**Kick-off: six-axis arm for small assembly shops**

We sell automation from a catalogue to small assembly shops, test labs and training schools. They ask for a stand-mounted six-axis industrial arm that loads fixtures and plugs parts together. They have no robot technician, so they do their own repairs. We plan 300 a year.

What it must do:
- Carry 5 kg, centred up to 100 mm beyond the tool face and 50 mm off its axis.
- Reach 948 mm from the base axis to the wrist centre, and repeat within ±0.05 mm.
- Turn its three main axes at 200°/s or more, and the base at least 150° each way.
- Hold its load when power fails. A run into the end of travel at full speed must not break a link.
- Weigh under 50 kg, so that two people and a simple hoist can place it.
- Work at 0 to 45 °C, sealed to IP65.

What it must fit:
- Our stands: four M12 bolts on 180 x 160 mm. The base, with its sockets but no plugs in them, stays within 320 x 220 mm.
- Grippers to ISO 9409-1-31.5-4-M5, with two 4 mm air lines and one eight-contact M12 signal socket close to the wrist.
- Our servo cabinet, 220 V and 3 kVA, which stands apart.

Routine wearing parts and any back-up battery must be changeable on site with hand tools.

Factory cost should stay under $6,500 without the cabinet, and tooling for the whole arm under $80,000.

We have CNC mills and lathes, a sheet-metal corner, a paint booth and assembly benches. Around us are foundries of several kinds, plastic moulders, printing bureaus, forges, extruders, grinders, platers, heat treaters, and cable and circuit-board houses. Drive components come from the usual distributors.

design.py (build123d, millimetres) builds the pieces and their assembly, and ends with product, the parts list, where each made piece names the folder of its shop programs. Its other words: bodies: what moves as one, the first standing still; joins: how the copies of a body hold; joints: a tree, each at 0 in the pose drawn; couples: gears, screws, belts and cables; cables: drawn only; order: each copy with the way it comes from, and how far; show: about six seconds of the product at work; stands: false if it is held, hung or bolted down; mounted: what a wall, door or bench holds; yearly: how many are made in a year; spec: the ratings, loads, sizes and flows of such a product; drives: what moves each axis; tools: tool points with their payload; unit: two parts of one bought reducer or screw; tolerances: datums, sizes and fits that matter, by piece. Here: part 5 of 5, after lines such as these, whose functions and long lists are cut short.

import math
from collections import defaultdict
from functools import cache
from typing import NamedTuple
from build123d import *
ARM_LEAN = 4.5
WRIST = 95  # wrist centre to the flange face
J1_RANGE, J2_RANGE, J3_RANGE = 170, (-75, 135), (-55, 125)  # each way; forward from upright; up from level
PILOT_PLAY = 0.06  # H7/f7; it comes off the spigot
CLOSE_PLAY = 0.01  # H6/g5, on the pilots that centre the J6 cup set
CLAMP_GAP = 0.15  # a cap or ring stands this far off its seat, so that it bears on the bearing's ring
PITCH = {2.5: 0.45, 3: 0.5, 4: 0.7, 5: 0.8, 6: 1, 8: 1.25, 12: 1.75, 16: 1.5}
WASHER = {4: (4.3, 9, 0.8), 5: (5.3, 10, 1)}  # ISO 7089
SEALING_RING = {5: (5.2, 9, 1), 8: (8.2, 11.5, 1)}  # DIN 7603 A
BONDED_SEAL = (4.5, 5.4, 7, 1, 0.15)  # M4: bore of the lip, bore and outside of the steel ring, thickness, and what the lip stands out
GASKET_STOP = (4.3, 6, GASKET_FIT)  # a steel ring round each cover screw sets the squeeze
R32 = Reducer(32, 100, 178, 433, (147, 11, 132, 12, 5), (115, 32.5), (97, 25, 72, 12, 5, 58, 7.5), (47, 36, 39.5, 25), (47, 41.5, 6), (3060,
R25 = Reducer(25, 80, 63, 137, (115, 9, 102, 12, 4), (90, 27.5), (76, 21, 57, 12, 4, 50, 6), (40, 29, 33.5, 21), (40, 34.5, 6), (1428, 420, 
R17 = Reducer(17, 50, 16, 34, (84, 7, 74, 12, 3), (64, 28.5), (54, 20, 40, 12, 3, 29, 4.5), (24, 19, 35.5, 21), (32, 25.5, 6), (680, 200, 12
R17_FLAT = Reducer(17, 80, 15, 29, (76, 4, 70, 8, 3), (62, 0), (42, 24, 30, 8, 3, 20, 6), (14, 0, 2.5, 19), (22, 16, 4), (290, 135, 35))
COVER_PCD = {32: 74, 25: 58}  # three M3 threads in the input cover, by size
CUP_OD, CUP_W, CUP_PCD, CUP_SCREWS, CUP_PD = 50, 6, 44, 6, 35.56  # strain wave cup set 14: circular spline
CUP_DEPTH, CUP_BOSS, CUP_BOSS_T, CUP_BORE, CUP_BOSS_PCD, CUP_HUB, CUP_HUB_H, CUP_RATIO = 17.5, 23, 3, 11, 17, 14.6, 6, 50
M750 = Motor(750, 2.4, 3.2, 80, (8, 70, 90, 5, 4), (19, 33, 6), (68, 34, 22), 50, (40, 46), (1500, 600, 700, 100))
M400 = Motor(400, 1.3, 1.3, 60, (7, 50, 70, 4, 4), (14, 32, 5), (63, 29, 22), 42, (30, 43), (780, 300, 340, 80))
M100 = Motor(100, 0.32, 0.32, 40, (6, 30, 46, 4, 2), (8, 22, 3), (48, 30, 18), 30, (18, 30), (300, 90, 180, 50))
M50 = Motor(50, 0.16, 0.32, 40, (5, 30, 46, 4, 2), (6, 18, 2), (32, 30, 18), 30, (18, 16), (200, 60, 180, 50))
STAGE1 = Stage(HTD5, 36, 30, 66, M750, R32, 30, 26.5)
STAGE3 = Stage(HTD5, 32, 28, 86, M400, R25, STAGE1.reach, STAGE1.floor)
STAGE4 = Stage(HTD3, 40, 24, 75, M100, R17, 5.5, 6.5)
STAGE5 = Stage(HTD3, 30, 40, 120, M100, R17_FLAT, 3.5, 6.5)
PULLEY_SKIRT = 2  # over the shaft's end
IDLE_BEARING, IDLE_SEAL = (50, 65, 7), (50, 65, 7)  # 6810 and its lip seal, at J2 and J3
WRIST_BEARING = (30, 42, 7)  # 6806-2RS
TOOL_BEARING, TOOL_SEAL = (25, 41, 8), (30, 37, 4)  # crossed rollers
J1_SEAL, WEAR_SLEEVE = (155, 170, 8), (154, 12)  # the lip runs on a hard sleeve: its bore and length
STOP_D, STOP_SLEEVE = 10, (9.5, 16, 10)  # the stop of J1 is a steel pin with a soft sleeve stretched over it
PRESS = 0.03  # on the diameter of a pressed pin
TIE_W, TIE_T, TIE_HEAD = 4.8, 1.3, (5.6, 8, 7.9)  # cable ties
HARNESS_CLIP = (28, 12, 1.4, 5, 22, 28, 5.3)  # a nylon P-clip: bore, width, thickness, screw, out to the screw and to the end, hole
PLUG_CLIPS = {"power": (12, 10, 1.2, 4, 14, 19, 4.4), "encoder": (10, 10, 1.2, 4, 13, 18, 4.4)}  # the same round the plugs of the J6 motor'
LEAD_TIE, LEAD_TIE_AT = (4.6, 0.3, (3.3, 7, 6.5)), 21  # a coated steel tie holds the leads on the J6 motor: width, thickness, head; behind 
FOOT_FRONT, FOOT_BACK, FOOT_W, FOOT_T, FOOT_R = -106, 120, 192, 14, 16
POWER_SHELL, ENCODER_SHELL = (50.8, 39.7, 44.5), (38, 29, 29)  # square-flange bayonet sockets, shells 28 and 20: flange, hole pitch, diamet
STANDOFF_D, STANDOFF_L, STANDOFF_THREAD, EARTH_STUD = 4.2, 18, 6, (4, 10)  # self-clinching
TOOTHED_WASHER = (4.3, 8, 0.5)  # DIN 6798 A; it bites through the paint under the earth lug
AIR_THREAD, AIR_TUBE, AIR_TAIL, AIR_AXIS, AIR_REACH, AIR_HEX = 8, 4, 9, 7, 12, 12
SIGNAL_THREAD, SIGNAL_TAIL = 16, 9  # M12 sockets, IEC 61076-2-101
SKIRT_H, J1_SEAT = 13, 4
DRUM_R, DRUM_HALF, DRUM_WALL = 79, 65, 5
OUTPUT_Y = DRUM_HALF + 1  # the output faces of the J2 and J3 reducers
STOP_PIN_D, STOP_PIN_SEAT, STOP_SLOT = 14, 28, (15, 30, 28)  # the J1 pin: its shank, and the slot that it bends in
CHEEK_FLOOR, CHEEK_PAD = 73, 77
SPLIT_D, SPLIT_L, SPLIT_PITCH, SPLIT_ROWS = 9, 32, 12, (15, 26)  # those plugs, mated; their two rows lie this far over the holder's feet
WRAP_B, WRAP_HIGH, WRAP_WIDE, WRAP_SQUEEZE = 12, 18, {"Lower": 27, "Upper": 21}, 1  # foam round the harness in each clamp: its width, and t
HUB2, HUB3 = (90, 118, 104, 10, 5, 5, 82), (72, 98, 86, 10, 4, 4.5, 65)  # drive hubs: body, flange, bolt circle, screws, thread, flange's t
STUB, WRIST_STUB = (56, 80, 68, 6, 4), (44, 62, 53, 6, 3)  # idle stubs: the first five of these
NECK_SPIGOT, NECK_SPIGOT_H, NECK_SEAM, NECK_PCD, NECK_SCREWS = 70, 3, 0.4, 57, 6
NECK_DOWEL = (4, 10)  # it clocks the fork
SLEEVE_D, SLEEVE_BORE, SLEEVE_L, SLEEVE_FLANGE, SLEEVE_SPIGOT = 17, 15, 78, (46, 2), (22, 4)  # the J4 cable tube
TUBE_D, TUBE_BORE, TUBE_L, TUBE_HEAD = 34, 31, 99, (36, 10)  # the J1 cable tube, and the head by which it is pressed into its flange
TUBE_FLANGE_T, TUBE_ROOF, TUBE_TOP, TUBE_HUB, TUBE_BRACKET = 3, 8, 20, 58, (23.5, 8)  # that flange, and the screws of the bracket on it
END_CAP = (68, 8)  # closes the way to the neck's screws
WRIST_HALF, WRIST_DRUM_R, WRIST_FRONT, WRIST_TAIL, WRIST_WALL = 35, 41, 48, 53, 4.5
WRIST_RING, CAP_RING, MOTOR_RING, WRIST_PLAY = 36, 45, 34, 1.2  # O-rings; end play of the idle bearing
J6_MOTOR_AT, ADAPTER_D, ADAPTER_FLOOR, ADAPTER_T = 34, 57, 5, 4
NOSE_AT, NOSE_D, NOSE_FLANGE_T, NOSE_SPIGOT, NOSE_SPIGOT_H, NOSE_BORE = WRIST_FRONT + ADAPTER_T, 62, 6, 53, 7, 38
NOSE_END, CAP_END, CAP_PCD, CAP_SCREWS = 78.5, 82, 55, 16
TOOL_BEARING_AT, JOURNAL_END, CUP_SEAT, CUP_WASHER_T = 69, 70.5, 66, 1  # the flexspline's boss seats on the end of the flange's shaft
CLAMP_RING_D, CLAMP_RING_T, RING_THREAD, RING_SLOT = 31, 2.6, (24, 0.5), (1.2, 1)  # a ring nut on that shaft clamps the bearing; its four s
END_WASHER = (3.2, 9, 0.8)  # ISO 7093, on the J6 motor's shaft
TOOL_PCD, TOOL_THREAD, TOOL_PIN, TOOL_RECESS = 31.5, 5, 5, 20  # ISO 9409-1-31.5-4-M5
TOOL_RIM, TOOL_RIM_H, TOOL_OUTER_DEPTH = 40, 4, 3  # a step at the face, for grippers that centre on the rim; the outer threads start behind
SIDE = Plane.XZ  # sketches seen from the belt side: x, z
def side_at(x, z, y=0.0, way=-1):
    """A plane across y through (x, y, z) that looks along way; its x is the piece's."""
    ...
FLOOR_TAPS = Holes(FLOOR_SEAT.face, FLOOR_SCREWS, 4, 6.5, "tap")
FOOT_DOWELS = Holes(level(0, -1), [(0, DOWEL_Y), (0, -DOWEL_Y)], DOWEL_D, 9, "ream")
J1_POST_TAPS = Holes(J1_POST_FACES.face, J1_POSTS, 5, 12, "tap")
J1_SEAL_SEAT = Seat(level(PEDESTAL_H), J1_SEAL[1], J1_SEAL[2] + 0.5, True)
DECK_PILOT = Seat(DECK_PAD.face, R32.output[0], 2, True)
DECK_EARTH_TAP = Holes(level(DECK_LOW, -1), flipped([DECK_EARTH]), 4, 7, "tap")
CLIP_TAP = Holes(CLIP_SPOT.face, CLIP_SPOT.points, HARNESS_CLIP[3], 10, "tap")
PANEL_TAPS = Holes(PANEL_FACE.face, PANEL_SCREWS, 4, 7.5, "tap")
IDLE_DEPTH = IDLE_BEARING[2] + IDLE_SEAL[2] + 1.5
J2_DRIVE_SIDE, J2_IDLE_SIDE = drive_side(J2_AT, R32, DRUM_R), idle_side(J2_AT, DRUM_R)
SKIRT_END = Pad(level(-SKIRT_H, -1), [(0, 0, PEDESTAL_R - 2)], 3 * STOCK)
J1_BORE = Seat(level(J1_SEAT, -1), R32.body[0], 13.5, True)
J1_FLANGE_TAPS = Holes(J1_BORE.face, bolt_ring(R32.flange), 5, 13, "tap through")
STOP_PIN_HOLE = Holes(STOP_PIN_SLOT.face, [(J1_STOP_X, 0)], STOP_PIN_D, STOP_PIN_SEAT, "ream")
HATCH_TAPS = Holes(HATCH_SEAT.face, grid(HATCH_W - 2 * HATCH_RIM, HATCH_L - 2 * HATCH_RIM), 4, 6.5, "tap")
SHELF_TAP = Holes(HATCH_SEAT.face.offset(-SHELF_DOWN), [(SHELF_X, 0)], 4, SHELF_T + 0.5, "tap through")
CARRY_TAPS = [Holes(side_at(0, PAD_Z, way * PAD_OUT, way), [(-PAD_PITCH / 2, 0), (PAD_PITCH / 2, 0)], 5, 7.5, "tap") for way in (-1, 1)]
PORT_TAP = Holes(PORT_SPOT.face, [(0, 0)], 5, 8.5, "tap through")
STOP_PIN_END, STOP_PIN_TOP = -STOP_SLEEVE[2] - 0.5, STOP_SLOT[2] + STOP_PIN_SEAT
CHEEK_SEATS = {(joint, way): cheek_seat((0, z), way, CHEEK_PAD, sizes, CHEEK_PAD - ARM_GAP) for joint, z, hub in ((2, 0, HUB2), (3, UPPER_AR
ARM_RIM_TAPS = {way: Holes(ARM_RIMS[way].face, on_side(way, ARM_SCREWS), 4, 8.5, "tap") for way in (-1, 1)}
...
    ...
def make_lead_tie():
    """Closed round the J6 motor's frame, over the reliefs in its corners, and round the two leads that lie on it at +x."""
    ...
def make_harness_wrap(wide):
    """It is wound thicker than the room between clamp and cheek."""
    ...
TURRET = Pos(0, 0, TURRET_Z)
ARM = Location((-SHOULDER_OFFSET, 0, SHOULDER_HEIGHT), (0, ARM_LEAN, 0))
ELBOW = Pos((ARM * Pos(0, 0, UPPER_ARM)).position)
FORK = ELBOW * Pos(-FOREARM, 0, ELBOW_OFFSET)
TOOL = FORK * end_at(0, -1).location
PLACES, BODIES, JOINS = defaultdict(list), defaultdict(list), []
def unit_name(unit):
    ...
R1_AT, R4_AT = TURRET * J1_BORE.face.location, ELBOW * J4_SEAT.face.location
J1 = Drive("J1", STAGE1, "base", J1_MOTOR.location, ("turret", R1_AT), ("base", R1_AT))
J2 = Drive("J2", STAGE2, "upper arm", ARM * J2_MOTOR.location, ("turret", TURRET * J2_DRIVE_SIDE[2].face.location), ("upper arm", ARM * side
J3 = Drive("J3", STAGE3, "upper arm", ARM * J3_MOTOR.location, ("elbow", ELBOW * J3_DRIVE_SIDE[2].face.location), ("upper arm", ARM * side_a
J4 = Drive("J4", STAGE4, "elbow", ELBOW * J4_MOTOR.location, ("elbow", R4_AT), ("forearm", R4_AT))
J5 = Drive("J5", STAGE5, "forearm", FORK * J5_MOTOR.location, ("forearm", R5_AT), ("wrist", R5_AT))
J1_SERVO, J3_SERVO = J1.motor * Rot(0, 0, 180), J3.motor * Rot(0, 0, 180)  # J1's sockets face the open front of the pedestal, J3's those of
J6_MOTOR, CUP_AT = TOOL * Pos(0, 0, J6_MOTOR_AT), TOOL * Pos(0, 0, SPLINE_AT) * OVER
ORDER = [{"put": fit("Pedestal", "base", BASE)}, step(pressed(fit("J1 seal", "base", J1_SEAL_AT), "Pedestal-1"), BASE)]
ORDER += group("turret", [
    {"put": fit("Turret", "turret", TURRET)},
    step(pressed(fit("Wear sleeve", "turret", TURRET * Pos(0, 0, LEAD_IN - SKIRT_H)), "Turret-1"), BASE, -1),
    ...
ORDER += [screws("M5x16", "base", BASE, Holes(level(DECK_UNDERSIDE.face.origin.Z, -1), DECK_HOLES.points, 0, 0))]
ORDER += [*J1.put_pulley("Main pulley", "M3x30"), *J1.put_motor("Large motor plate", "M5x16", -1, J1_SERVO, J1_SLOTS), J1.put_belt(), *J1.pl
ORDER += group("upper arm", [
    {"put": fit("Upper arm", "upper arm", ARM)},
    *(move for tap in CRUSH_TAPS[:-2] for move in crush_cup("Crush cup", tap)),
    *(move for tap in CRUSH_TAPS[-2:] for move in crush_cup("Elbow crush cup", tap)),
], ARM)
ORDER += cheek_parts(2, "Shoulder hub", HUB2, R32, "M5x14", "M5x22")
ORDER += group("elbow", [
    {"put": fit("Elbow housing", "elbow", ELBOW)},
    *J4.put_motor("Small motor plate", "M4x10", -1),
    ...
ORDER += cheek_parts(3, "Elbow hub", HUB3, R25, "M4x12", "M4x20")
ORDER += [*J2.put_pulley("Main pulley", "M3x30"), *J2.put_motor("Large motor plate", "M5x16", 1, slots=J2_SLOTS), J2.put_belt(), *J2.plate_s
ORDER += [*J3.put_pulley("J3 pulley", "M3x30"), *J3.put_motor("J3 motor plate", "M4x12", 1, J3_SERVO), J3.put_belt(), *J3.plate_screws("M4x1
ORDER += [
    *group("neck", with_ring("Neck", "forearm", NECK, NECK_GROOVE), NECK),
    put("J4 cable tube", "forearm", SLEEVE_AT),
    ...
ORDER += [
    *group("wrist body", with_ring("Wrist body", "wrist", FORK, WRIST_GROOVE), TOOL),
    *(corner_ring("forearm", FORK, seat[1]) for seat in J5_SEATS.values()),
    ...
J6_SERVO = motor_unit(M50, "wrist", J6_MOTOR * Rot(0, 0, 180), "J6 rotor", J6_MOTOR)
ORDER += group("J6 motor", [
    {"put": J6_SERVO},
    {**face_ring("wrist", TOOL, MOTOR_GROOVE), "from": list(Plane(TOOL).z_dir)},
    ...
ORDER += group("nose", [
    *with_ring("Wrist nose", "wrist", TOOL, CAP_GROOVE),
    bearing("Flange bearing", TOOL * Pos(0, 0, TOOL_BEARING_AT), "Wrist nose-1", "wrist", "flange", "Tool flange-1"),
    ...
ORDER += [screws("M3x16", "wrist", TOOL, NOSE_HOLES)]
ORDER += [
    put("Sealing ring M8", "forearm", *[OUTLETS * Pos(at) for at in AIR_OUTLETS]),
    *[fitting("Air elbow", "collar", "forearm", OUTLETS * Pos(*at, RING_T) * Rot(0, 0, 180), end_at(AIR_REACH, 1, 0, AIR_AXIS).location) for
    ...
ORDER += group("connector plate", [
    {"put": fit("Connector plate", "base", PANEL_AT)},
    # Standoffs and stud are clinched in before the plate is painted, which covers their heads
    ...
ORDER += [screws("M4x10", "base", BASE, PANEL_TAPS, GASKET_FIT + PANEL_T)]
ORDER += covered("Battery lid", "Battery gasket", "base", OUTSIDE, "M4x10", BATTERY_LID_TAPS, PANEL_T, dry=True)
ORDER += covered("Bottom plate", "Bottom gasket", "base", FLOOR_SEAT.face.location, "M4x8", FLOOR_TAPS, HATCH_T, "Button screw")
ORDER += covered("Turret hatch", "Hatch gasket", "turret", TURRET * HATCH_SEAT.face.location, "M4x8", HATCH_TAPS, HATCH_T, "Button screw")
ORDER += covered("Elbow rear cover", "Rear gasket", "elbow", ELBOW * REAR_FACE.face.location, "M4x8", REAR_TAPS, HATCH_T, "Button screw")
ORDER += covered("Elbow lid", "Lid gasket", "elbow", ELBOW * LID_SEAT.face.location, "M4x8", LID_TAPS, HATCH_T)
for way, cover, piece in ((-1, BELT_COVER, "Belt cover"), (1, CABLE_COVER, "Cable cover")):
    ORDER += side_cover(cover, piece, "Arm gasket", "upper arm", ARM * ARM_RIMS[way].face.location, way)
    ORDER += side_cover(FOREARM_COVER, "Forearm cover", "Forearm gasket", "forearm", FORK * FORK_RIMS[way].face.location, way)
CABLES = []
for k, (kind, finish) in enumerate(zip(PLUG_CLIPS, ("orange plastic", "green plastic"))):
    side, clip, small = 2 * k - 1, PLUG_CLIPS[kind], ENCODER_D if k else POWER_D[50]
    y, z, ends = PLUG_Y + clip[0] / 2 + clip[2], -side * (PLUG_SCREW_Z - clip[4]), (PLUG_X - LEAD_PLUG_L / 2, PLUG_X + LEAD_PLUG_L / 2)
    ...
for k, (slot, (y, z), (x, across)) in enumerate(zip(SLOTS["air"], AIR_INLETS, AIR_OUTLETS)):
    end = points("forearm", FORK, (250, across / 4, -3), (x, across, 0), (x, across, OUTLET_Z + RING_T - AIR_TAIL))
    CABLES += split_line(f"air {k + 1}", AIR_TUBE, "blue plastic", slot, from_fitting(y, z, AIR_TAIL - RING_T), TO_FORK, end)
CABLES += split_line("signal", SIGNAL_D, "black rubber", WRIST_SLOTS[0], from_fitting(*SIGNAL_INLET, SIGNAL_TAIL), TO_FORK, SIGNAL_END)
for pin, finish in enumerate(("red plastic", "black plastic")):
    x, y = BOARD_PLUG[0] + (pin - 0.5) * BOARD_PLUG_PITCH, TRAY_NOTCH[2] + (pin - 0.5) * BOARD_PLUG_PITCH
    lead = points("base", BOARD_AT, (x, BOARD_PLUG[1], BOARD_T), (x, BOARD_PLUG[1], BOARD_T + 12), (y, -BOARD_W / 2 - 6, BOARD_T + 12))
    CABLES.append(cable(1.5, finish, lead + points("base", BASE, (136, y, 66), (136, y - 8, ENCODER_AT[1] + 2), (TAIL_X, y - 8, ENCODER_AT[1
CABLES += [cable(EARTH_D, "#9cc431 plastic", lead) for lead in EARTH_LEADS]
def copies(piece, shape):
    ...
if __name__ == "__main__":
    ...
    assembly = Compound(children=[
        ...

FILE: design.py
        *copies("J4 belt", make_belt(STAGE4)),  # J4 belt
        *copies("J5 belt", make_belt(STAGE5)),  # J5 belt
        *copies("Idle bearing outer ring", make_bearing_ring(IDLE_BEARING, outer=True)),  # Idle bearing outer ring
        *copies("Idle bearing inner ring", make_bearing_ring(IDLE_BEARING, outer=False)),  # Idle bearing inner ring
        *copies("Wrist bearing outer ring", make_bearing_ring(WRIST_BEARING, outer=True)),  # Wrist bearing outer ring
        *copies("Wrist bearing inner ring", make_bearing_ring(WRIST_BEARING, outer=False)),  # Wrist bearing inner ring
        *copies("Flange bearing outer ring", make_bearing_ring(TOOL_BEARING, outer=True)),  # Flange bearing outer ring
        *copies("Flange bearing inner ring", make_bearing_ring(TOOL_BEARING, outer=False)),  # Flange bearing inner ring
        *copies("J1 seal", make_lip_seal(J1_SEAL)),  # J1 seal
        *copies("Wear sleeve", make_wear_sleeve()),  # Wear sleeve
        *copies("Idle seal", make_lip_seal(IDLE_SEAL)),  # Idle seal
        *copies("Flange seal", make_lip_seal(TOOL_SEAL)),  # Flange seal
        *copies("End cap", make_end_cap()),  # End cap
        *copies("Stop sleeve", make_ring(*STOP_SLEEVE)),  # Stop sleeve
        *copies("Neck dowel", make_dowel(*NECK_DOWEL)),  # Neck dowel
        *copies("Gasket stop", make_ring(*GASKET_STOP)),  # Gasket stop
        *copies("Generator spacer", make_ring(*GENERATOR_SPACER)),  # Generator spacer
        *copies("End washer", make_ring(*END_WASHER)),  # End washer
        *copies("Sealing ring M5", make_ring(*SEALING_RING[5])),  # Sealing ring M5
        *copies("Sealing ring M8", make_ring(*SEALING_RING[8])),  # Sealing ring M8
        *copies("Bonded seal", make_ring(*BONDED_SEAL[1:4])),  # Bonded seal
        *copies("Bonded seal lip", make_seal_lip()),  # Bonded seal lip
        *copies("Harness clip", make_p_clip(HARNESS_CLIP)),  # Harness clip
        *copies("J6 power clip", make_p_clip(PLUG_CLIPS["power"])),  # J6 power clip
        *copies("J6 encoder clip", make_p_clip(PLUG_CLIPS["encoder"])),  # J6 encoder clip
        *copies("J6 power plug", make_lead_plug(PLUG_CLIPS["power"])),  # J6 power plug
        *copies("J6 encoder plug", make_lead_plug(PLUG_CLIPS["encoder"])),  # J6 encoder plug
        *copies("J6 lead tie", make_lead_tie()),  # J6 lead tie
        *copies("Arm J4 power plug", make_split_plug()),  # Arm J4 power plug
        *copies("Arm J5 power plug", make_split_plug()),  # Arm J5 power plug
        *copies("Arm J6 power plug", make_split_plug()),  # Arm J6 power plug
        *copies("Arm J4 encoder plug", make_split_plug()),  # Arm J4 encoder plug
        *copies("Arm J5 encoder plug", make_split_plug()),  # Arm J5 encoder plug
        *copies("Arm J6 encoder plug", make_split_plug()),  # Arm J6 encoder plug
        *copies("Arm signal plug", make_split_plug()),  # Arm signal plug
        *copies("Arm air union", make_split_plug(AIR_TUBE)),  # Arm air union
        *copies("Turret harness tie", make_cable_tie(BRACKETS["Turret"])),  # Turret harness tie
        *copies("Wrist harness tie", make_cable_tie(BRACKETS["Elbow"])),  # Wrist harness tie
        *copies("Lower harness wrap", make_harness_wrap(WRAP_WIDE["Lower"])),  # Lower harness wrap
        *copies("Upper harness wrap", make_harness_wrap(WRAP_WIDE["Upper"])),  # Upper harness wrap
        *copies("Standoff", make_standoff()),  # Standoff
        *copies("Power socket", make_bayonet_socket(*POWER_SHELL)),  # Power socket
        *copies("Encoder socket", make_bayonet_socket(*ENCODER_SHELL)),  # Encoder socket
        *copies("Power socket insert", make_power_insert()),  # Power socket insert
        *copies("Encoder socket insert", make_encoder_insert()),  # Encoder socket insert
        *copies("Signal socket", make_signal_socket()),  # Signal socket
        *copies("Signal socket insert", make_signal_insert()),  # Signal socket insert
        *copies("Signal socket nut", make_nut(SIGNAL_THREAD, 19, 3)),  # Signal socket nut
        *copies("Dust cap", make_dust_cap()),  # Dust cap
        *copies("Air elbow", make_air_elbow()),  # Air elbow
        *copies("Air elbow collar", make_air_collar()),  # Air elbow collar
        *copies("Air union", make_air_union()),  # Air union
        *copies("Air union collar", make_air_collar()),  # Air union collar
        *copies("Earth terminal", make_ring_terminal()),  # Earth terminal
        *copies("Toothed washer", make_ring(*TOOTHED_WASHER)),  # Toothed washer
        *copies("Air union nut", make_nut(AIR_THREAD, 13, 4)),  # Air union nut
        *copies("Earth nut", make_nut(4, 7, 3.2)),  # Earth nut
        *copies("Earth stud", make_earth_stud()),  # Earth stud
        *copies("Washer M4", make_ring(*WASHER[4])),  # Washer M4
        *copies("Washer M5", make_ring(*WASHER[5])),  # Washer M5
        *copies("O-ring 115x1.5", make_o_ring(115, 1.5)),  # O-ring 115x1.5
        *copies("O-ring 90x1.5", make_o_ring(90, 1.5)),  # O-ring 90x1.5
        *copies("O-ring 56x1.5", make_o_ring(56, 1.5)),  # O-ring 56x1.5
        *copies("O-ring 82x1.5", make_o_ring(82, 1.5)),  # O-ring 82x1.5
        *copies("O-ring 64x1", make_o_ring(64, 1)),  # O-ring 64x1
        *copies("O-ring 72x1.5", make_o_ring(72, 1.5)),  # O-ring 72x1.5
        *copies("O-ring 65x1.5", make_o_ring(65, 1.5)),  # O-ring 65x1.5
        *copies("O-ring 34x1.5", make_o_ring(34, 1.5)),  # O-ring 34x1.5
        *copies("O-ring 47x1.5", make_o_ring(47, 1.5)),  # O-ring 47x1.5
        *copies("O-ring 36x1.5", make_o_ring(36, 1.5)),  # O-ring 36x1.5
        *copies("O-ring 62x1", make_o_ring(62, 1)),  # O-ring 62x1
        *copies("O-ring 44x1", make_o_ring(44, 1)),  # O-ring 44x1
        *copies("O-ring 57x1", make_o_ring(57, 1)),  # O-ring 57x1
        *copies("O-ring 53x1", make_o_ring(53, 1)),  # O-ring 53x1
        *copies("O-ring 45x1.5", make_o_ring(45, 1.5)),  # O-ring 45x1.5
        *copies("Button screw M4x8, thread lock", make_button_screw(4, 8)),  # Button screw M4x8, thread lock
        *copies("Button screw M5x16, thread lock", make_button_screw(5, 16)),  # Button screw M5x16, thread lock
        *copies("Screw M2.5x8, thread lock", make_screw(2.5, 8)),  # Screw M2.5x8, thread lock
        *copies("Screw M3x6, thread lock", make_screw(3, 6)),  # Screw M3x6, thread lock
        *copies("Screw M3x10", make_screw(3, 10)),  # Screw M3x10
        *copies("Screw M3x8, thread lock", make_screw(3, 8)),  # Screw M3x8, thread lock
        *copies("Screw M3x10, thread lock", make_screw(3, 10)),  # Screw M3x10, thread lock
        *copies("Screw M3x12, thread lock", make_screw(3, 12)),  # Screw M3x12, thread lock
        *copies("Screw M3x14, thread lock", make_screw(3, 14)),  # Screw M3x14, thread lock
        *copies("Screw M3x16, thread lock", make_screw(3, 16)),  # Screw M3x16, thread lock
        *copies("Screw M3x30, thread lock", make_screw(3, 30)),  # Screw M3x30, thread lock
        *copies("Screw M4x6, thread lock", make_screw(4, 6)),  # Screw M4x6, thread lock
        *copies("Screw M4x6", make_screw(4, 6)),  # Screw M4x6
        *copies("Screw M4x8", make_screw(4, 8)),  # Screw M4x8
        *copies("Screw M4x8, thread lock", make_screw(4, 8)),  # Screw M4x8, thread lock
        *copies("Screw M4x10", make_screw(4, 10)),  # Screw M4x10
        *copies("Screw M4x10, thread lock", make_screw(4, 10)),  # Screw M4x10, thread lock
        *copies("Screw M4x12, thread lock", make_screw(4, 12)),  # Screw M4x12, thread lock
        *copies("Screw M4x14, thread lock", make_screw(4, 14)),  # Screw M4x14, thread lock
        *copies("Screw M4x20, thread lock", make_screw(4, 20)),  # Screw M4x20, thread lock
        *copies("Screw M5x8", make_screw(5, 8)),  # Screw M5x8
        *copies("Screw M5x12, thread lock", make_screw(5, 12)),  # Screw M5x12, thread lock
        *copies("Screw M5x14, thread lock", make_screw(5, 14)),  # Screw M5x14, thread lock
        *copies("Screw M5x16, thread lock", make_screw(5, 16)),  # Screw M5x16, thread lock
        *copies("Screw M5x18, thread lock", make_screw(5, 18)),  # Screw M5x18, thread lock
        *copies("Screw M5x20, thread lock", make_screw(5, 20)),  # Screw M5x20, thread lock
        *copies("Screw M5x22, thread lock", make_screw(5, 22)),  # Screw M5x22, thread lock
    ])


# ================================================================ product
YELLOW = "#e6cf55 paint"


def threads(*patterns):
    return [thread for pattern in patterns for thread in pattern.threads()]


def thread(male, d, start, end, pitch=None):
    return {"male": male, "d": d, "pitch": pitch or PITCH[d], "from": list(start), "to": list(end)}


def ring_thread(male, start, end):
    return thread(male, RING_THREAD[0], (0, 0, start), (0, 0, end), RING_THREAD[1])


def made(name, material, finish, *taps, turned=()):
    cut = [*threads(*taps), *turned]
    return {name: {"folder": name.lower().replace(" ", "_"), "material": material, "finish": finish, **({"threads": cut} if cut else {})}}


def bought(name, sold_as, material, finish, grams, threads=None, **more):
    return {name: {"bought": sold_as, "material": material, "finish": finish, "grams": grams, **({"threads": threads} if threads else {}), **more}}


def motor_pieces(motor):
    sold_as = f"AC servo motor {motor.watts} W, 220 V, {motor.torque} N m at 3000 rpm, 6000 rpm at most, with 24 V brake {motor.brake} N m and multi-turn absolute encoder, keyed shaft"
    sold_as += ", shaft seal, flat screw-on plugs" * (motor == M50)
    parts = (("stator", "steel", "black paint"), ("rotor", "steel", "bright steel"), ("brake", "steel", "black paint"), ("encoder", "PBT-GF30", "black plastic"))
    taps = {"rotor": threads(END_TAP)} if motor == M50 else {}
    return [bought(f"{motor.watts} W motor {part}", sold_as, material, finish, grams, taps.get(part)) for (part, material, finish), grams in zip(parts, motor.grams)]


def reducer_pieces(unit):
    name, kind = unit_name(unit), f"hollow shaft, bore {unit.shaft[1]}" if unit.shaft[1] else "flat, solid shaft"
    sold_as = f"strain wave reducer, size {unit.size}, {unit.ratio} to 1, {unit.rated} N m, closed unit with crossed roller bearing, {kind}"
    sold_as += ", high-torque series" * (unit == R32) + ", shaft tapped at the output's end to order" * (unit.size > 17)
    return [
        bought(f"{name} housing", sold_as, "alloy steel", "grey steel", unit.grams[0], threads(cover_taps(unit)) if unit.size in COVER_PCD else None),
        bought(f"{name} output", sold_as, "bearing steel", "bright steel", unit.grams[1], threads(output_taps(unit))),
        bought(f"{name} input shaft", sold_as, "alloy steel", "bright steel", unit.grams[2], threads(shaft_taps(unit))),
    ]

def pulley_pieces(stage, grams):
    belt, ways, d = stage.belt, pulley_set_screws(stage), stage.belt.hub[3]
    sold_as = f"flanged timing pulley HTD {belt.pitch}M, {stage.small} teeth, for {belt.width} mm, finished bore {stage.motor.shaft[0]}, keyway, set screws with locking patch"
    return [
        bought(f"Motor pulley {stage.small}T", sold_as, "aluminium 6061", "aluminium", grams, [thread(False, d, *way) for way in ways]),
        bought(f"Motor pulley {stage.small}T set screws", sold_as, "steel 45H", "black steel", round(0.005 * d**2 * sum((b - a).length for a, b in ways), 1), [thread(True, d, *way) for way in ways]),
    ]


def belt_piece(drive):
    belt, teeth = drive.stage.belt, drive.stage.teeth
    sold_as = f"timing belt HTD {belt.pitch}M, {belt.pitch} mm pitch, {belt.width} wide, endless, {teeth * belt.pitch} long, {teeth} teeth"
    return bought(f"{drive.joint} belt", sold_as, "rubber", "black rubber", round(teeth * belt.pitch**2 * belt.width / 1450), flexible=True)


def bearing_pieces(name, sold_as, grams):
    return [bought(f"{name} {ring} ring", sold_as, "bearing steel", "ground steel", g) for ring, g in zip(("outer", "inner"), grams)]


def seal_piece(name, sizes, grams):
    return bought(name, "rotary shaft seal {} x {} x {}, type A, nbr".format(*sizes), "rubber", "black rubber", grams)


def sized(face, d, depth, size, position=0.05, at=(0, 0)):
    """The limits of a bore or spigot, at that depth under a face."""
    return {"at": list(face.from_local_coords((*at, -depth))), "d": d, "size": size, "position": position, "ra": 1.6}


def reamed(holes, position=0.1):
    return [sized(holes.face, holes.d, holes.depth / 2, "H7", position, at) for at in holes.points]


def limits(datum, *seats, more=()):
    """A casting is located by the face through datum and by its first bore; the other bores and its spigots lie true to these."""
    bores = [sized(seat.face, seat.d, 0.6 * seat.depth, "H7" if seat.d <= 100 else "H8") for seat in seats]
    return {"general": "ISO 2768-mK", "datums": [list(datum), list(seats[0].face.from_local_coords((seats[0].d / 2, 0, -0.6 * seats[0].depth)))], "features": [*bores, *more]}


def turned_limits(face, *rounds, heights=(), more=(), close=False):
    """A turned piece is located by its face at (radius, height) and its first round (diameter, height, fit); heights are faces that set an end play or a nip. J6's are close."""
    general, position, ra, place = ("ISO 2768-fH", 0.025, 0.8, 0.03) if close else ("ISO 2768-mK", 0.05, 1.6, 0.05)
    features = [{"at": [d / 2, 0, z], "size": size, "position": position, "ra": ra} for d, z, size in rounds]
    return {"general": general, "datums": [[0, *face], features[0]["at"]], "features": [*features, *({"at": [0, *at], "place": place} for at in heights), *more]}


def hub_limits(sizes, unit):
    foot = OUTPUT_Y - CHEEK_PAD
    return turned_limits((sizes[0] / 2 + 1, 0), (sizes[0] - PILOT_PLAY, foot / 2, "js7"), (unit.output[5] - PILOT_PLAY, foot - 1, "js7"), heights=[(unit.output[5] / 2 + 1, foot)])


def stub_limits(sizes, pilot, journal, depth, *heights):
    return turned_limits((sizes[0] / 2 + 1, 0), (sizes[0] - PILOT_PLAY, -3, pilot), (journal, -depth, "js5"), heights=heights)


def beside(seat):
    """A point on the face that a bore starts from."""
    return seat.face.from_local_coords((seat.d / 2 + 1.2, 0))


def hinge(name, on, moves, place, **more):
    return {"name": name, "type": "hinge", "on": on, "moves": moves, "at": list(place.position), "axis": list(Plane(place).z_dir), **more}


def sense(a, b):
    """1 if the z axes of two places look the same way, else -1."""
    return round(Plane(a).z_dir.dot(Plane(b).z_dir))


# The castings are heat treated to T6 before they are machined
CAST, BAR, STRONG, CRUSH, SHEET, NBR = "aluminium A356", "aluminium 6061-T6", "aluminium 7075-T6", "aluminium 6063-T6", "aluminium 5052-H32", "rubber NBR"
CUP_SET = f"strain wave reducer, size 14, {CUP_RATIO} to 1, 5.4 N m, cup set with keyed Oldham hub"
M12_SOCKET = "M12 panel socket, A-coded, 8 contacts, short M16 thread, 30 V, 2 A, IP67"
AIR_ELBOW, AIR_UNION = "push-in bulkhead elbow M8, 4 mm tube, 10 bar", "push-in bulkhead union M8, 4 mm tube, straight, 10 bar"
POWER_SOCKET = "bayonet panel socket, square flange, shell 28, 37 crimp pins of size 16 for 0.25 to 1.5 mm2, 500 V, 13 A, leading earth pin, IP67"
ENCODER_SOCKET = "bayonet panel socket, square flange, shell 20, 41 contacts, 600 V, 7.5 A, IP67"
AIR_STUD = [thread(True, AIR_THREAD, (0, 0, 0), (0, 0, -AIR_TAIL))]
BONDED = "bonded seal M4, {0} x {2} x {3}, nitrile".format(*BONDED_SEAL)
CONTACTS = {"power": "6 contacts, sockets on the supply's side, 250 V, 3 A", "encoder": "8 contacts, pins on the supply's side, 30 V, 1 A"}
BELT_DRIVES = (J1, J2, J3, J4, J5)

PIECES = [
    made("Pedestal", CAST, YELLOW, FLOOR_TAPS, J1_POST_TAPS, CLIP_TAP, PANEL_TAPS, DECK_EARTH_TAP),
    made("Turret", CAST, YELLOW, J1_FLANGE_TAPS, J2_DRIVE_SIDE[3], HATCH_TAPS, SHELF_TAP, *CARRY_TAPS, PORT_TAP),
    made("Upper arm", CAST, YELLOW, *(seat[2] for seat in CHEEK_SEATS.values()), *ARM_RIM_TAPS.values(), *MOTOR_TAPS, CLAMP_TAPS, HOLDER_TAPS, ARM_EARTH_TAP, *CRUSH_TAPS),
    made("Elbow housing", CAST, YELLOW, J4_FLANGE_TAPS, J3_DRIVE_SIDE[3], LID_TAPS, REAR_TAPS, BULKHEAD_TAPS),
    made("Neck", CAST, YELLOW, NECK_TAPS),
    made("Forearm fork", CAST, YELLOW, *(seat[2] for seat in J5_SEATS.values()), *FORK_RIM_TAPS.values(), J5_MOTOR_TAPS, PLUG_TAPS, AIR_TAPS, SIGNAL_TAP),
    made("Wrist body", CAST, YELLOW, WRIST_TAPS),
    *(made(name, CAST, YELLOW) for name in ("Belt cover", "Cable cover", "Forearm cover")),
    made("Motor adapter", BAR, YELLOW, ADAPTER_TAPS),
    made("Wrist nose", BAR, YELLOW, SPLINE_TAPS, CAP_TAPS),
    made("Nose cap", BAR, YELLOW),
    made("Tool flange", "alloy steel 42CrMo4", "dark grey phosphated steel", TOOL_TAPS, TOOL_OUTER_TAPS, FLEXSPLINE_TAPS, turned=[ring_thread(True, CUP_SEAT, THREAD_END)]),
    made("Clamp ring", "alloy steel 42CrMo4", "blackened steel", turned=[ring_thread(False, RING_AT, TOOL_BEARING_AT)]),
    made("Stop pin", "alloy steel 42CrMo4", "blackened steel"),
    made("Crush cup", CRUSH, "black paint"),
    {"Elbow crush cup": {"folder": "crush_cup", "material": CRUSH, "finish": YELLOW}},
    *(made(name, "steel C45", "blackened steel") for name in ("Idle stub", "Wrist stub")),
    *(made(name, STRONG, "aluminium") for name in ("Shoulder hub", "Elbow hub")),
    *(made(name, BAR, "aluminium") for name in ("Main pulley", "J3 pulley", "J4 pulley", "J5 pulley")),
    made("Large motor plate", BAR, "aluminium", plate_features(M750)[1]),
    made("J3 motor plate", BAR, "aluminium", plate_features(M400)[1]),
    made("Small motor plate", "mild steel S235", "zinc steel", plate_features(M100)[1]),
    made("J1 tube flange", BAR, "aluminium", TUBE_TAPS),
    *(made(name, BAR, "aluminium") for name in ("J1 cable tube", "J4 cable tube")),
    *(made(name, "PA12", "white plastic") for name in ("J2 shaft guard", "J3 shaft guard", "Battery tray", "Idle liner", "Wrist liner", "Plug holder")),
    *(made(name, "steel DC01", "zinc steel") for name in ("Cable clamp", "Turret bracket", "Elbow bracket", "Forearm bracket")),
    made("Flexspline washer", "steel DC01", "blackened steel"),
    made("Connector plate", SHEET, YELLOW, SOCKET_TAPS, BATTERY_LID_TAPS),
    *(made(name, SHEET, YELLOW) for name in ("Battery lid", "Bottom plate", "Turret hatch", "Elbow lid", "Elbow rear cover")),
    *(made(f"{name} gasket", "foam", "black rubber") for name in ("Connector", "Battery", "Bottom", "Hatch", "Lid", "Rear", "Arm", "Forearm")),  # closed-cell nitrile
    *(made(f"{name} socket gasket", NBR, "black rubber") for name in SOCKETS),
    made("Battery board", "FR4", "green plastic"),
    *(piece for motor in (M750, M400, M100, M50) for piece in motor_pieces(motor)),
    *(piece for unit in (R32, R25, R17, R17_FLAT) for piece in reducer_pieces(unit)),
    bought("Circular spline", CUP_SET, "cast iron", "grey steel", 45),
    bought("Flexspline", CUP_SET, "alloy steel", "bright steel", 18),
    bought("Wave generator", CUP_SET, "bearing steel", "bright steel", 27),
    *(piece for stage, grams in ((STAGE1, 82), (STAGE3, 80), (STAGE4, 14), (STAGE5, 45)) for piece in pulley_pieces(stage, grams)),
    *map(belt_piece, BELT_DRIVES),
    *bearing_pieces("Idle bearing", "ball bearing 6810, 50 x 65 x 7, 6.1 kN", (26, 25)),
    *bearing_pieces("Wrist bearing", "ball bearing 6806-2RS, sealed, 30 x 42 x 7, 2.9 kN", (14, 12)),
    *bearing_pieces("Flange bearing", "crossed roller bearing 25 x 41 x 8, split outer ring, 3.83 kN", (29, 21)),
    seal_piece("J1 seal", J1_SEAL, 60),
    bought("Wear sleeve", f"shaft wear sleeve {WEAR_SLEEVE[0]} x {J1_SEAL[0]} x {WEAR_SLEEVE[1]}, stainless, hardened, plunge ground to Ra 0.4", "stainless steel 420", "ground steel", 22),
    seal_piece("Idle seal", IDLE_SEAL, 18),
    seal_piece("Flange seal", TOOL_SEAL, 3),
    bought("End cap", "sealing end cap VK {} x {}, nbr on steel".format(*END_CAP), "rubber", "black rubber", 28),
    bought("Stop sleeve", "polyurethane sleeve {} x {} x {}, 90 Shore A".format(*STOP_SLEEVE), "rubber", "black rubber", 1.5),
    bought("Gasket stop", "spacer ring {} x {} x {}, stainless".format(*GASKET_STOP), "stainless steel 304", "bright steel", 0.1),
    bought("Generator spacer", "spacer sleeve {} x {} x {:g}, steel".format(*GENERATOR_SPACER), "steel", "zinc steel", 1),
    bought("End washer", "large washer ISO 7093 M3, {} x {} x {}, steel".format(*END_WASHER), "steel", "zinc steel", 0.35),
    *(bought(f"Sealing ring M{d}", "flat sealing ring DIN 7603 {} x {} x {}, aluminium".format(d, *sizes[1:]), "aluminium", "aluminium", 0.13) for d, sizes in SEALING_RING.items()),
    *(bought(f"{name} harness tie", f"nylon cable tie, {TIE_W} wide, 200 long, 220 N", "pa66", "black plastic", 1) for name in ("Turret", "Wrist")),
    *(bought(name, BONDED, material, finish, g) for name, material, finish, g in (("Bonded seal", "steel", "zinc steel", 0.12), ("Bonded seal lip", "rubber", "black rubber", 0.01))),
    *(
        bought(f"{name} clip", "nylon P-clip {0} mm, {1} wide, M{3}, black".format(*clip), "pa6", "black plastic", g, flexible=True)
        for name, clip, g in (("Harness", HARNESS_CLIP, 2.5), ("J6 power", PLUG_CLIPS["power"], 0.95), ("J6 encoder", PLUG_CLIPS["encoder"], 0.85))
    ),
    *(bought(f"J6 {kind} plug", f"in-line plug and socket, {clip[0]} across, keyed, {CONTACTS[kind]}", "pa66", "black plastic", clip[0] / 2) for kind, clip in PLUG_CLIPS.items()),
    *(
        bought(f"Arm {joint} {kind} plug", f"push-pull in-line plug and socket, {SPLIT_D} across, key {key}, {CONTACTS[kind]}", "pa66", "black plastic", 3.5)
        for kind in PLUG_CLIPS
        for joint, key in zip(("J4", "J5", "J6"), "ABC")
    ),
    bought("Arm signal plug", f"push-pull in-line plug and socket, {SPLIT_D} across, key D, 8 contacts, 30 V, 2 A", "pa66", "black plastic", 3.5),
    bought("Arm air union", "push-in straight union, 4 mm tube, 10 bar", "pom", "black plastic", 2.5),
    bought("J6 lead tie", f"ball-lock cable tie, stainless, nylon coated, {LEAD_TIE[0]} wide, 200 long, 450 N", "stainless steel 316", "black plastic", 2.2),
    *(bought(f"{name} harness wrap", f"self-adhesive foam tape, closed cell, {WRAP_B} wide", "foam", "black rubber", 1.3) for name in WRAP_WIDE),
    bought("Standoff", f"blind self-clinching standoff, steel, M3, {STANDOFF_L} long, barrel {STANDOFF_D}", "steel", "zinc steel", 1.6, [thread(False, 3, (0, 0, STANDOFF_L), (0, 0, STANDOFF_L - STANDOFF_THREAD))]),
    *(bought(f"{name} socket", sold_as, "aluminium", "nickel", g) for name, sold_as, g in (("Power", POWER_SOCKET, 40), ("Encoder", ENCODER_SOCKET, 22))),
    *(bought(f"{name} socket insert", sold_as, "pa66", "black plastic", g) for name, sold_as, g in (("Power", POWER_SOCKET, 50), ("Encoder", ENCODER_SOCKET, 24))),
    bought("Signal socket", M12_SOCKET, "brass, nickel plated", "nickel", 14, [thread(True, SIGNAL_THREAD, (0, 0, -SIGNAL_TAIL), (0, 0, 0)), thread(False, 12, (0, 0, -5), (0, 0, 4), 1)]),
    bought("Signal socket insert", M12_SOCKET, "pa66", "black plastic", 3),
    bought("Signal socket nut", "panel nut M16 x 1.5, 19 across flats", "brass, nickel plated", "nickel", 3, [thread(False, SIGNAL_THREAD, (0, 0, 0), (0, 0, 3))]),
    bought("Dust cap", "screw cap for M12 sockets, IP67", "pa66", "black plastic", 2, [thread(True, 12, (0, 0, -5), (0, 0, 0), 1)]),
    bought("Air elbow", AIR_ELBOW, "brass", "nickel", 9, AIR_STUD),
    bought("Air elbow collar", AIR_ELBOW, "pom", "#1fb0b8 plastic", 0.3),
    bought("Air union", AIR_UNION, "brass", "nickel", 11, AIR_STUD),
    bought("Air union collar", AIR_UNION, "pom", "#1fb0b8 plastic", 0.3),
    bought("Earth terminal", "ring lug for M4, uninsulated, crimped, 1.5 mm2", "copper", "tin", 1),
    bought("Toothed washer", "toothed lock washer DIN 6798 A, M4", "spring steel", "zinc steel", 0.1),
    {"Air union nut": {"bought": "ISO4035 M8"}, "Earth nut": {"bought": "ISO4032 M4"}, "Earth stud": {"bought": "STUD M{}x{}".format(*EARTH_STUD)}},
    {f"Washer M{d}": {"bought": f"ISO7089 M{d}"} for d in WASHER},
    {"Neck dowel": {"bought": "ISO2338 {}x{}".format(*NECK_DOWEL)}},
    {name: {"bought": name.replace("O-ring", "ORING")} for name in PLACES if name.startswith("O-ring")},  # nitrile, 70 Shore A
    {name: {"bought": ("ISO7380 " if "Button" in name else "ISO4762 ") + name.split(",")[0].split()[-1], "finish": "black steel"} for name in PLACES if name.startswith(("Screw", "Button screw"))},
]

# Stretched out level, with 5 kg centred 100 beyond the flange, J2 holds 142 N m.
MAIN_PEAK = 333  # the amplifiers of J1 and J2 keep to this, which the stops and the hub's screws are sized for
AXES = {  # on, moves, place, range, rated and peak torque, speed
    "J1": ("base", "turret", TURRET, [-J1_RANGE, J1_RANGE], R32.rated, MAIN_PEAK, 237),
    "J2": ("turret", "upper arm", ARM * SIDE.location, [ARM_LEAN + end for end in J2_RANGE], R32.rated, MAIN_PEAK, 267),
    "J3": ("upper arm", "elbow", ELBOW * side_at(0, 0, 0, 1).location, list(J3_RANGE), R25.rated, R25.peak, 300),
    "J4": ("elbow", "forearm", R4_AT, [-180, 180], R17.rated, R17.peak, 337),
    "J5": ("forearm", "wrist", FORK * side_at(0, 0, 0, 1).location, [-120, 120], 13, R17_FLAT.peak, 545),
    "J6": ("wrist", "flange", TOOL, [-360, 360], 5.4, 18, 588),
}


def gearing(drive):
    """Turns of the input for one of the joint, seen from the motor's link: one more, and with it, where the housing is what moves."""
    ratio = drive.stage.reducer.ratio
    turns = -ratio if drive.housing[0] == drive.link else ratio + 1
    return turns * (1 if drive.link == AXES[drive.joint][0] else -1) * sense(drive.input, AXES[drive.joint][2])


product = {
    "name": "Six-axis industrial robot arm, 5 kg payload, 948 mm reach",
    "yearly": 300,
    "pieces": {name: entry for piece in PIECES for name, entry in piece.items()},
    "bodies": dict(BODIES),
    "joins": JOINS,
    "joints": [
        *(hinge(name, on, moves, place, range=span) for name, (on, moves, place, span, *_) in AXES.items()),
        *(hinge(f"{drive.joint} {part}", drive.link, f"{drive.joint} {part}", place) for drive in BELT_DRIVES for part, place in (("input", drive.input), ("rotor", drive.rotor))),
        hinge("J6 rotor", "wrist", "J6 rotor", J6_MOTOR),
    ],
    "couples": [
        *({"follows": f"{drive.joint} input", "drive": drive.joint, "ratio": gearing(drive), "between": [drive.unit[2], drive.unit[drive.housing[0] == drive.link]], "unit": True} for drive in BELT_DRIVES),
        *({"follows": f"{drive.joint} rotor", "drive": f"{drive.joint} input", "between": [drive.pinion[0], drive.wheel[0]], "belt": drive.belt[0]} for drive in BELT_DRIVES),
        {"follows": "J6 rotor", "drive": "J6", "ratio": -CUP_RATIO, "between": ["Wave generator-1", "Flexspline-1"], "unit": True},
    ],
    "drives": [
        {"joint": name, "by": servo[:2], "rated": rated, "peak": peak, "speed": speed, "brake": True}
        for (name, (*_, rated, peak, speed)), servo in zip(AXES.items(), [*(drive.servo for drive in BELT_DRIVES), J6_SERVO])
    ],
    "tools": [{"on": "Tool flange-1", "at": list((TOOL * Pos(0, 0, WRIST)).position), "payload_kg": 5}],
    # Rails, all from the cabinet, which holds the six servo amplifiers, the brake relays and the stop circuit (220 V, 3 kVA):
    #   motor phases, 220 V, by the power socket (13 A a pin: 18 for the phases, 12 for the brakes, 6 for the motors' earths, 1 for the frame's):
    #     J1 and J2 4.2 A rated, 12.6 peak, 4 x 1 mm2; J3 2.6 and 7.8 A, 4 x 0.75 mm2;
    #     J4 and J5 1.1 and 3.3 A, J6 0.6 and 1.8 A, 4 x 0.34 mm2. One orange cable runs from each amplifier's contacts to its motor.
    #   brakes, 24 V, 1.9 A in all (J1 and J2 0.42 A, J3 0.3 A, the others 0.25 A): a pair in each orange cable, on a relay output of its own.
    #   encoders, 5 V, 0.1 A each, by the encoder socket: one green cable each, with a serial pair to its amplifier and a back-up pair.
    #   back-up, 3.6 V, 0.3 mA, from the cell on the battery board, behind its fuse: the red and black leads, spliced to the six back-up pairs at the encoder socket.
    #   tool signals, 24 V, 2 A: the black cable between the two M12 sockets. Tool air, 6 bar: the two blue tubes.
    #   earth: from the power socket's leading pin to the stud on the connector plate, and by green-yellow leads of 1.5 mm2 on to the pedestal, the turret and the upper arm;
    #     a core in each orange cable, on a pin of its own, earths its motor, and through the motor's plate the elbow, the forearm and the wrist.
    # The lines to J4, J5, J6 and the tool are split in the upper arm. Each plug there has a key of its own, and power and encoder plugs differ in contacts and gender.
    # The cabinet has the mains breaker, and each amplifier its overload guard.
    # The stop button on the pendant opens the amplifiers' supply and the brake relays, so that all six brakes close.
    "cables": CABLES,
    "order": ORDER,
    "show": [
        {"move": {"J1": 55, "J2": 42, "J3": 20, "J5": -68}, "seconds": 1.1},
        {"move": {"J2": 58, "J3": 22, "J5": -54, "J6": 90}, "seconds": 0.6},
        {"move": {"J2": 20, "J3": 15, "J5": -85}, "seconds": 0.6},
        {"move": {"J1": -120, "J4": 90, "J6": -270}, "seconds": 1.5},
        {"move": {"J2": 50, "J3": 45, "J4": -90, "J5": 60}, "seconds": 1},
        {"move": {"J1": 0, "J2": 0, "J3": 0, "J4": 0, "J5": 0, "J6": 0}, "seconds": 1.3},
    ],
    "tolerances": {
        "Pedestal": limits((FOOT_FRONT + 8, 0, 0), DECK_PILOT, J1_SEAL_SEAT, more=reamed(FOOT_DOWELS)),
        "Turret": limits(beside(J1_BORE), J1_BORE, J2_DRIVE_SIDE[2], J2_IDLE_SIDE[1], more=[sized(SKIRT_END.face, WEAR_SLEEVE[0], SKIRT_H / 2, "js7"), *reamed(STOP_PIN_HOLE)]),
        "Upper arm": limits(beside(CHEEK_SEATS[2, -1][1]), *(seat[1] for seat in CHEEK_SEATS.values())),
        "Elbow housing": limits(beside(J3_DRIVE_SIDE[2]), J3_DRIVE_SIDE[2], J3_IDLE_SIDE[1], J4_BORE),
        "Neck": limits(beside(SHAFT_RELIEF), NECK_PILOT, NECK_WEB_BORE, more=[sized(NECK_LEAD.face, NECK_LEAD.d, NECK_SPIGOT_H / 2, "js7"), *reamed(NECK_DOWEL_HOLE, 0.04)]),
        "Forearm fork": limits(beside(FORK_PILOT), FORK_PILOT, *(seat[1] for seat in J5_SEATS.values()), more=reamed(FORK_DOWEL_HOLE, 0.04)),
        "Wrist body": limits(beside(WRIST_MOUTH), WRIST_MOUTH, WRIST_PILOT, WRIST_BEARING_SEAT),
        "Shoulder hub": hub_limits(HUB2, R32),
        "Elbow hub": hub_limits(HUB3, R25),
        "Idle stub": stub_limits(STUB, "js9", IDLE_BEARING[0], CHEEK_PAD - DRUM_HALF + IDLE_DEPTH - 3),
        "Wrist stub": stub_limits(WRIST_STUB, "js7", WRIST_BEARING[0], WRIST_BEARING_DEPTH - 3, (WRIST_BEARING[0] / 2 + 0.8, WRIST_BEARING[2] + WRIST_PLAY - WRIST_BEARING_DEPTH)),
        **{
            f"{name} pulley": turned_limits((stage.reducer.drive[0] / 2 - 0.5, 0), (stage.reducer.drive[0] + PILOT_PLAY, -PULLEY_SKIRT / 2, "JS7"))
            for name, stage in (("Main", STAGE1), ("J3", STAGE3), ("J4", STAGE4), ("J5", STAGE5))
        },
        **{f"{name} motor plate": limits(beside(bore := plate_features(motor)[0]), bore) for name, motor in (("Large", M750), ("J3", M400), ("Small", M100))},

        "Stop pin": turned_limits((0, STOP_PIN_TOP), (STOP_PIN_D + PRESS, STOP_PIN_TOP - STOP_PIN_SEAT / 2, "js6")),
        "J1 tube flange": turned_limits((TUBE_SKIRT + 2, 0), (TUBE_HEAD[0], TUBE_TOP - 5, "H7")),
        "J1 cable tube": turned_limits((TUBE_D / 2 + 0.4, TUBE_SEAT), (TUBE_PRESSED, TUBE_TOP - 5, "js7")),
        "J4 cable tube": turned_limits((SLEEVE_SPIGOT[0] / 2 + 2, 0), (SLEEVE_SPIGOT[0] - PILOT_PLAY, -2, "js7")),
        "Motor adapter": turned_limits(
            (ADAPTER_D / 2 - 3, J6_MOTOR_AT), (M50.flange[1], J6_MOTOR_AT + 2, "H6"), (NOSE_SPIGOT, NOSE_AT - 4, "H6"), (ADAPTER_D - PILOT_PLAY, WRIST_FRONT - 5, "js7"), close=True
        ),
        "Wrist nose": turned_limits(
            (NOSE_D / 2 - 1, NOSE_AT), (NOSE_SPIGOT - CLOSE_PLAY, NOSE_AT - 3, "h6"), (CUP_OD, SPLINE_AT - 2, "H6"), (TOOL_BEARING[1], BEARING_END - 4, "H6"),
            heights=[(NOSE_BORE / 2 + 0.5, TOOL_BEARING_AT), (NOSE_D / 2 - 1, NOSE_END)], close=True,
        ),
        "Nose cap": turned_limits(
            (CAP_SPIGOT - 1, BEARING_END), (2 * CAP_SPIGOT, BEARING_END + 1, "js7"), (TOOL_SEAL[1], CAP_END - 2, "H8"), heights=[(NOSE_D / 2 - 1, NOSE_END + CLAMP_GAP)], close=True
        ),
        "Tool flange": turned_limits(
            (TOOL_BEARING[0] / 2 + 1, BEARING_END), (TOOL_BEARING[0], BEARING_END - 4, "h5"), (2 * CUP_SPIGOT, CUP_SEAT - 1, "h6"), (TOOL_SEAL[0], CAP_END - 2, "h8"),
            (TOOL_RECESS, WRIST - 2, "H7"), (TOOL_RIM, WRIST - 2, "h8"), heights=[(CUP_SPIGOT + 0.6, CUP_SEAT)], more=reamed(TOOL_PIN_HOLE), close=True,
        ),
    },
    "stands": False,
    "mounted": ["Pedestal-1"],
    "spec": {"grams": 42000, "volts": 220, "watts": 3000, "ip": 65, "celsius": [0, 45], "mates": [["Tool flange-1", f"PCD {TOOL_PCD}"]]},
}
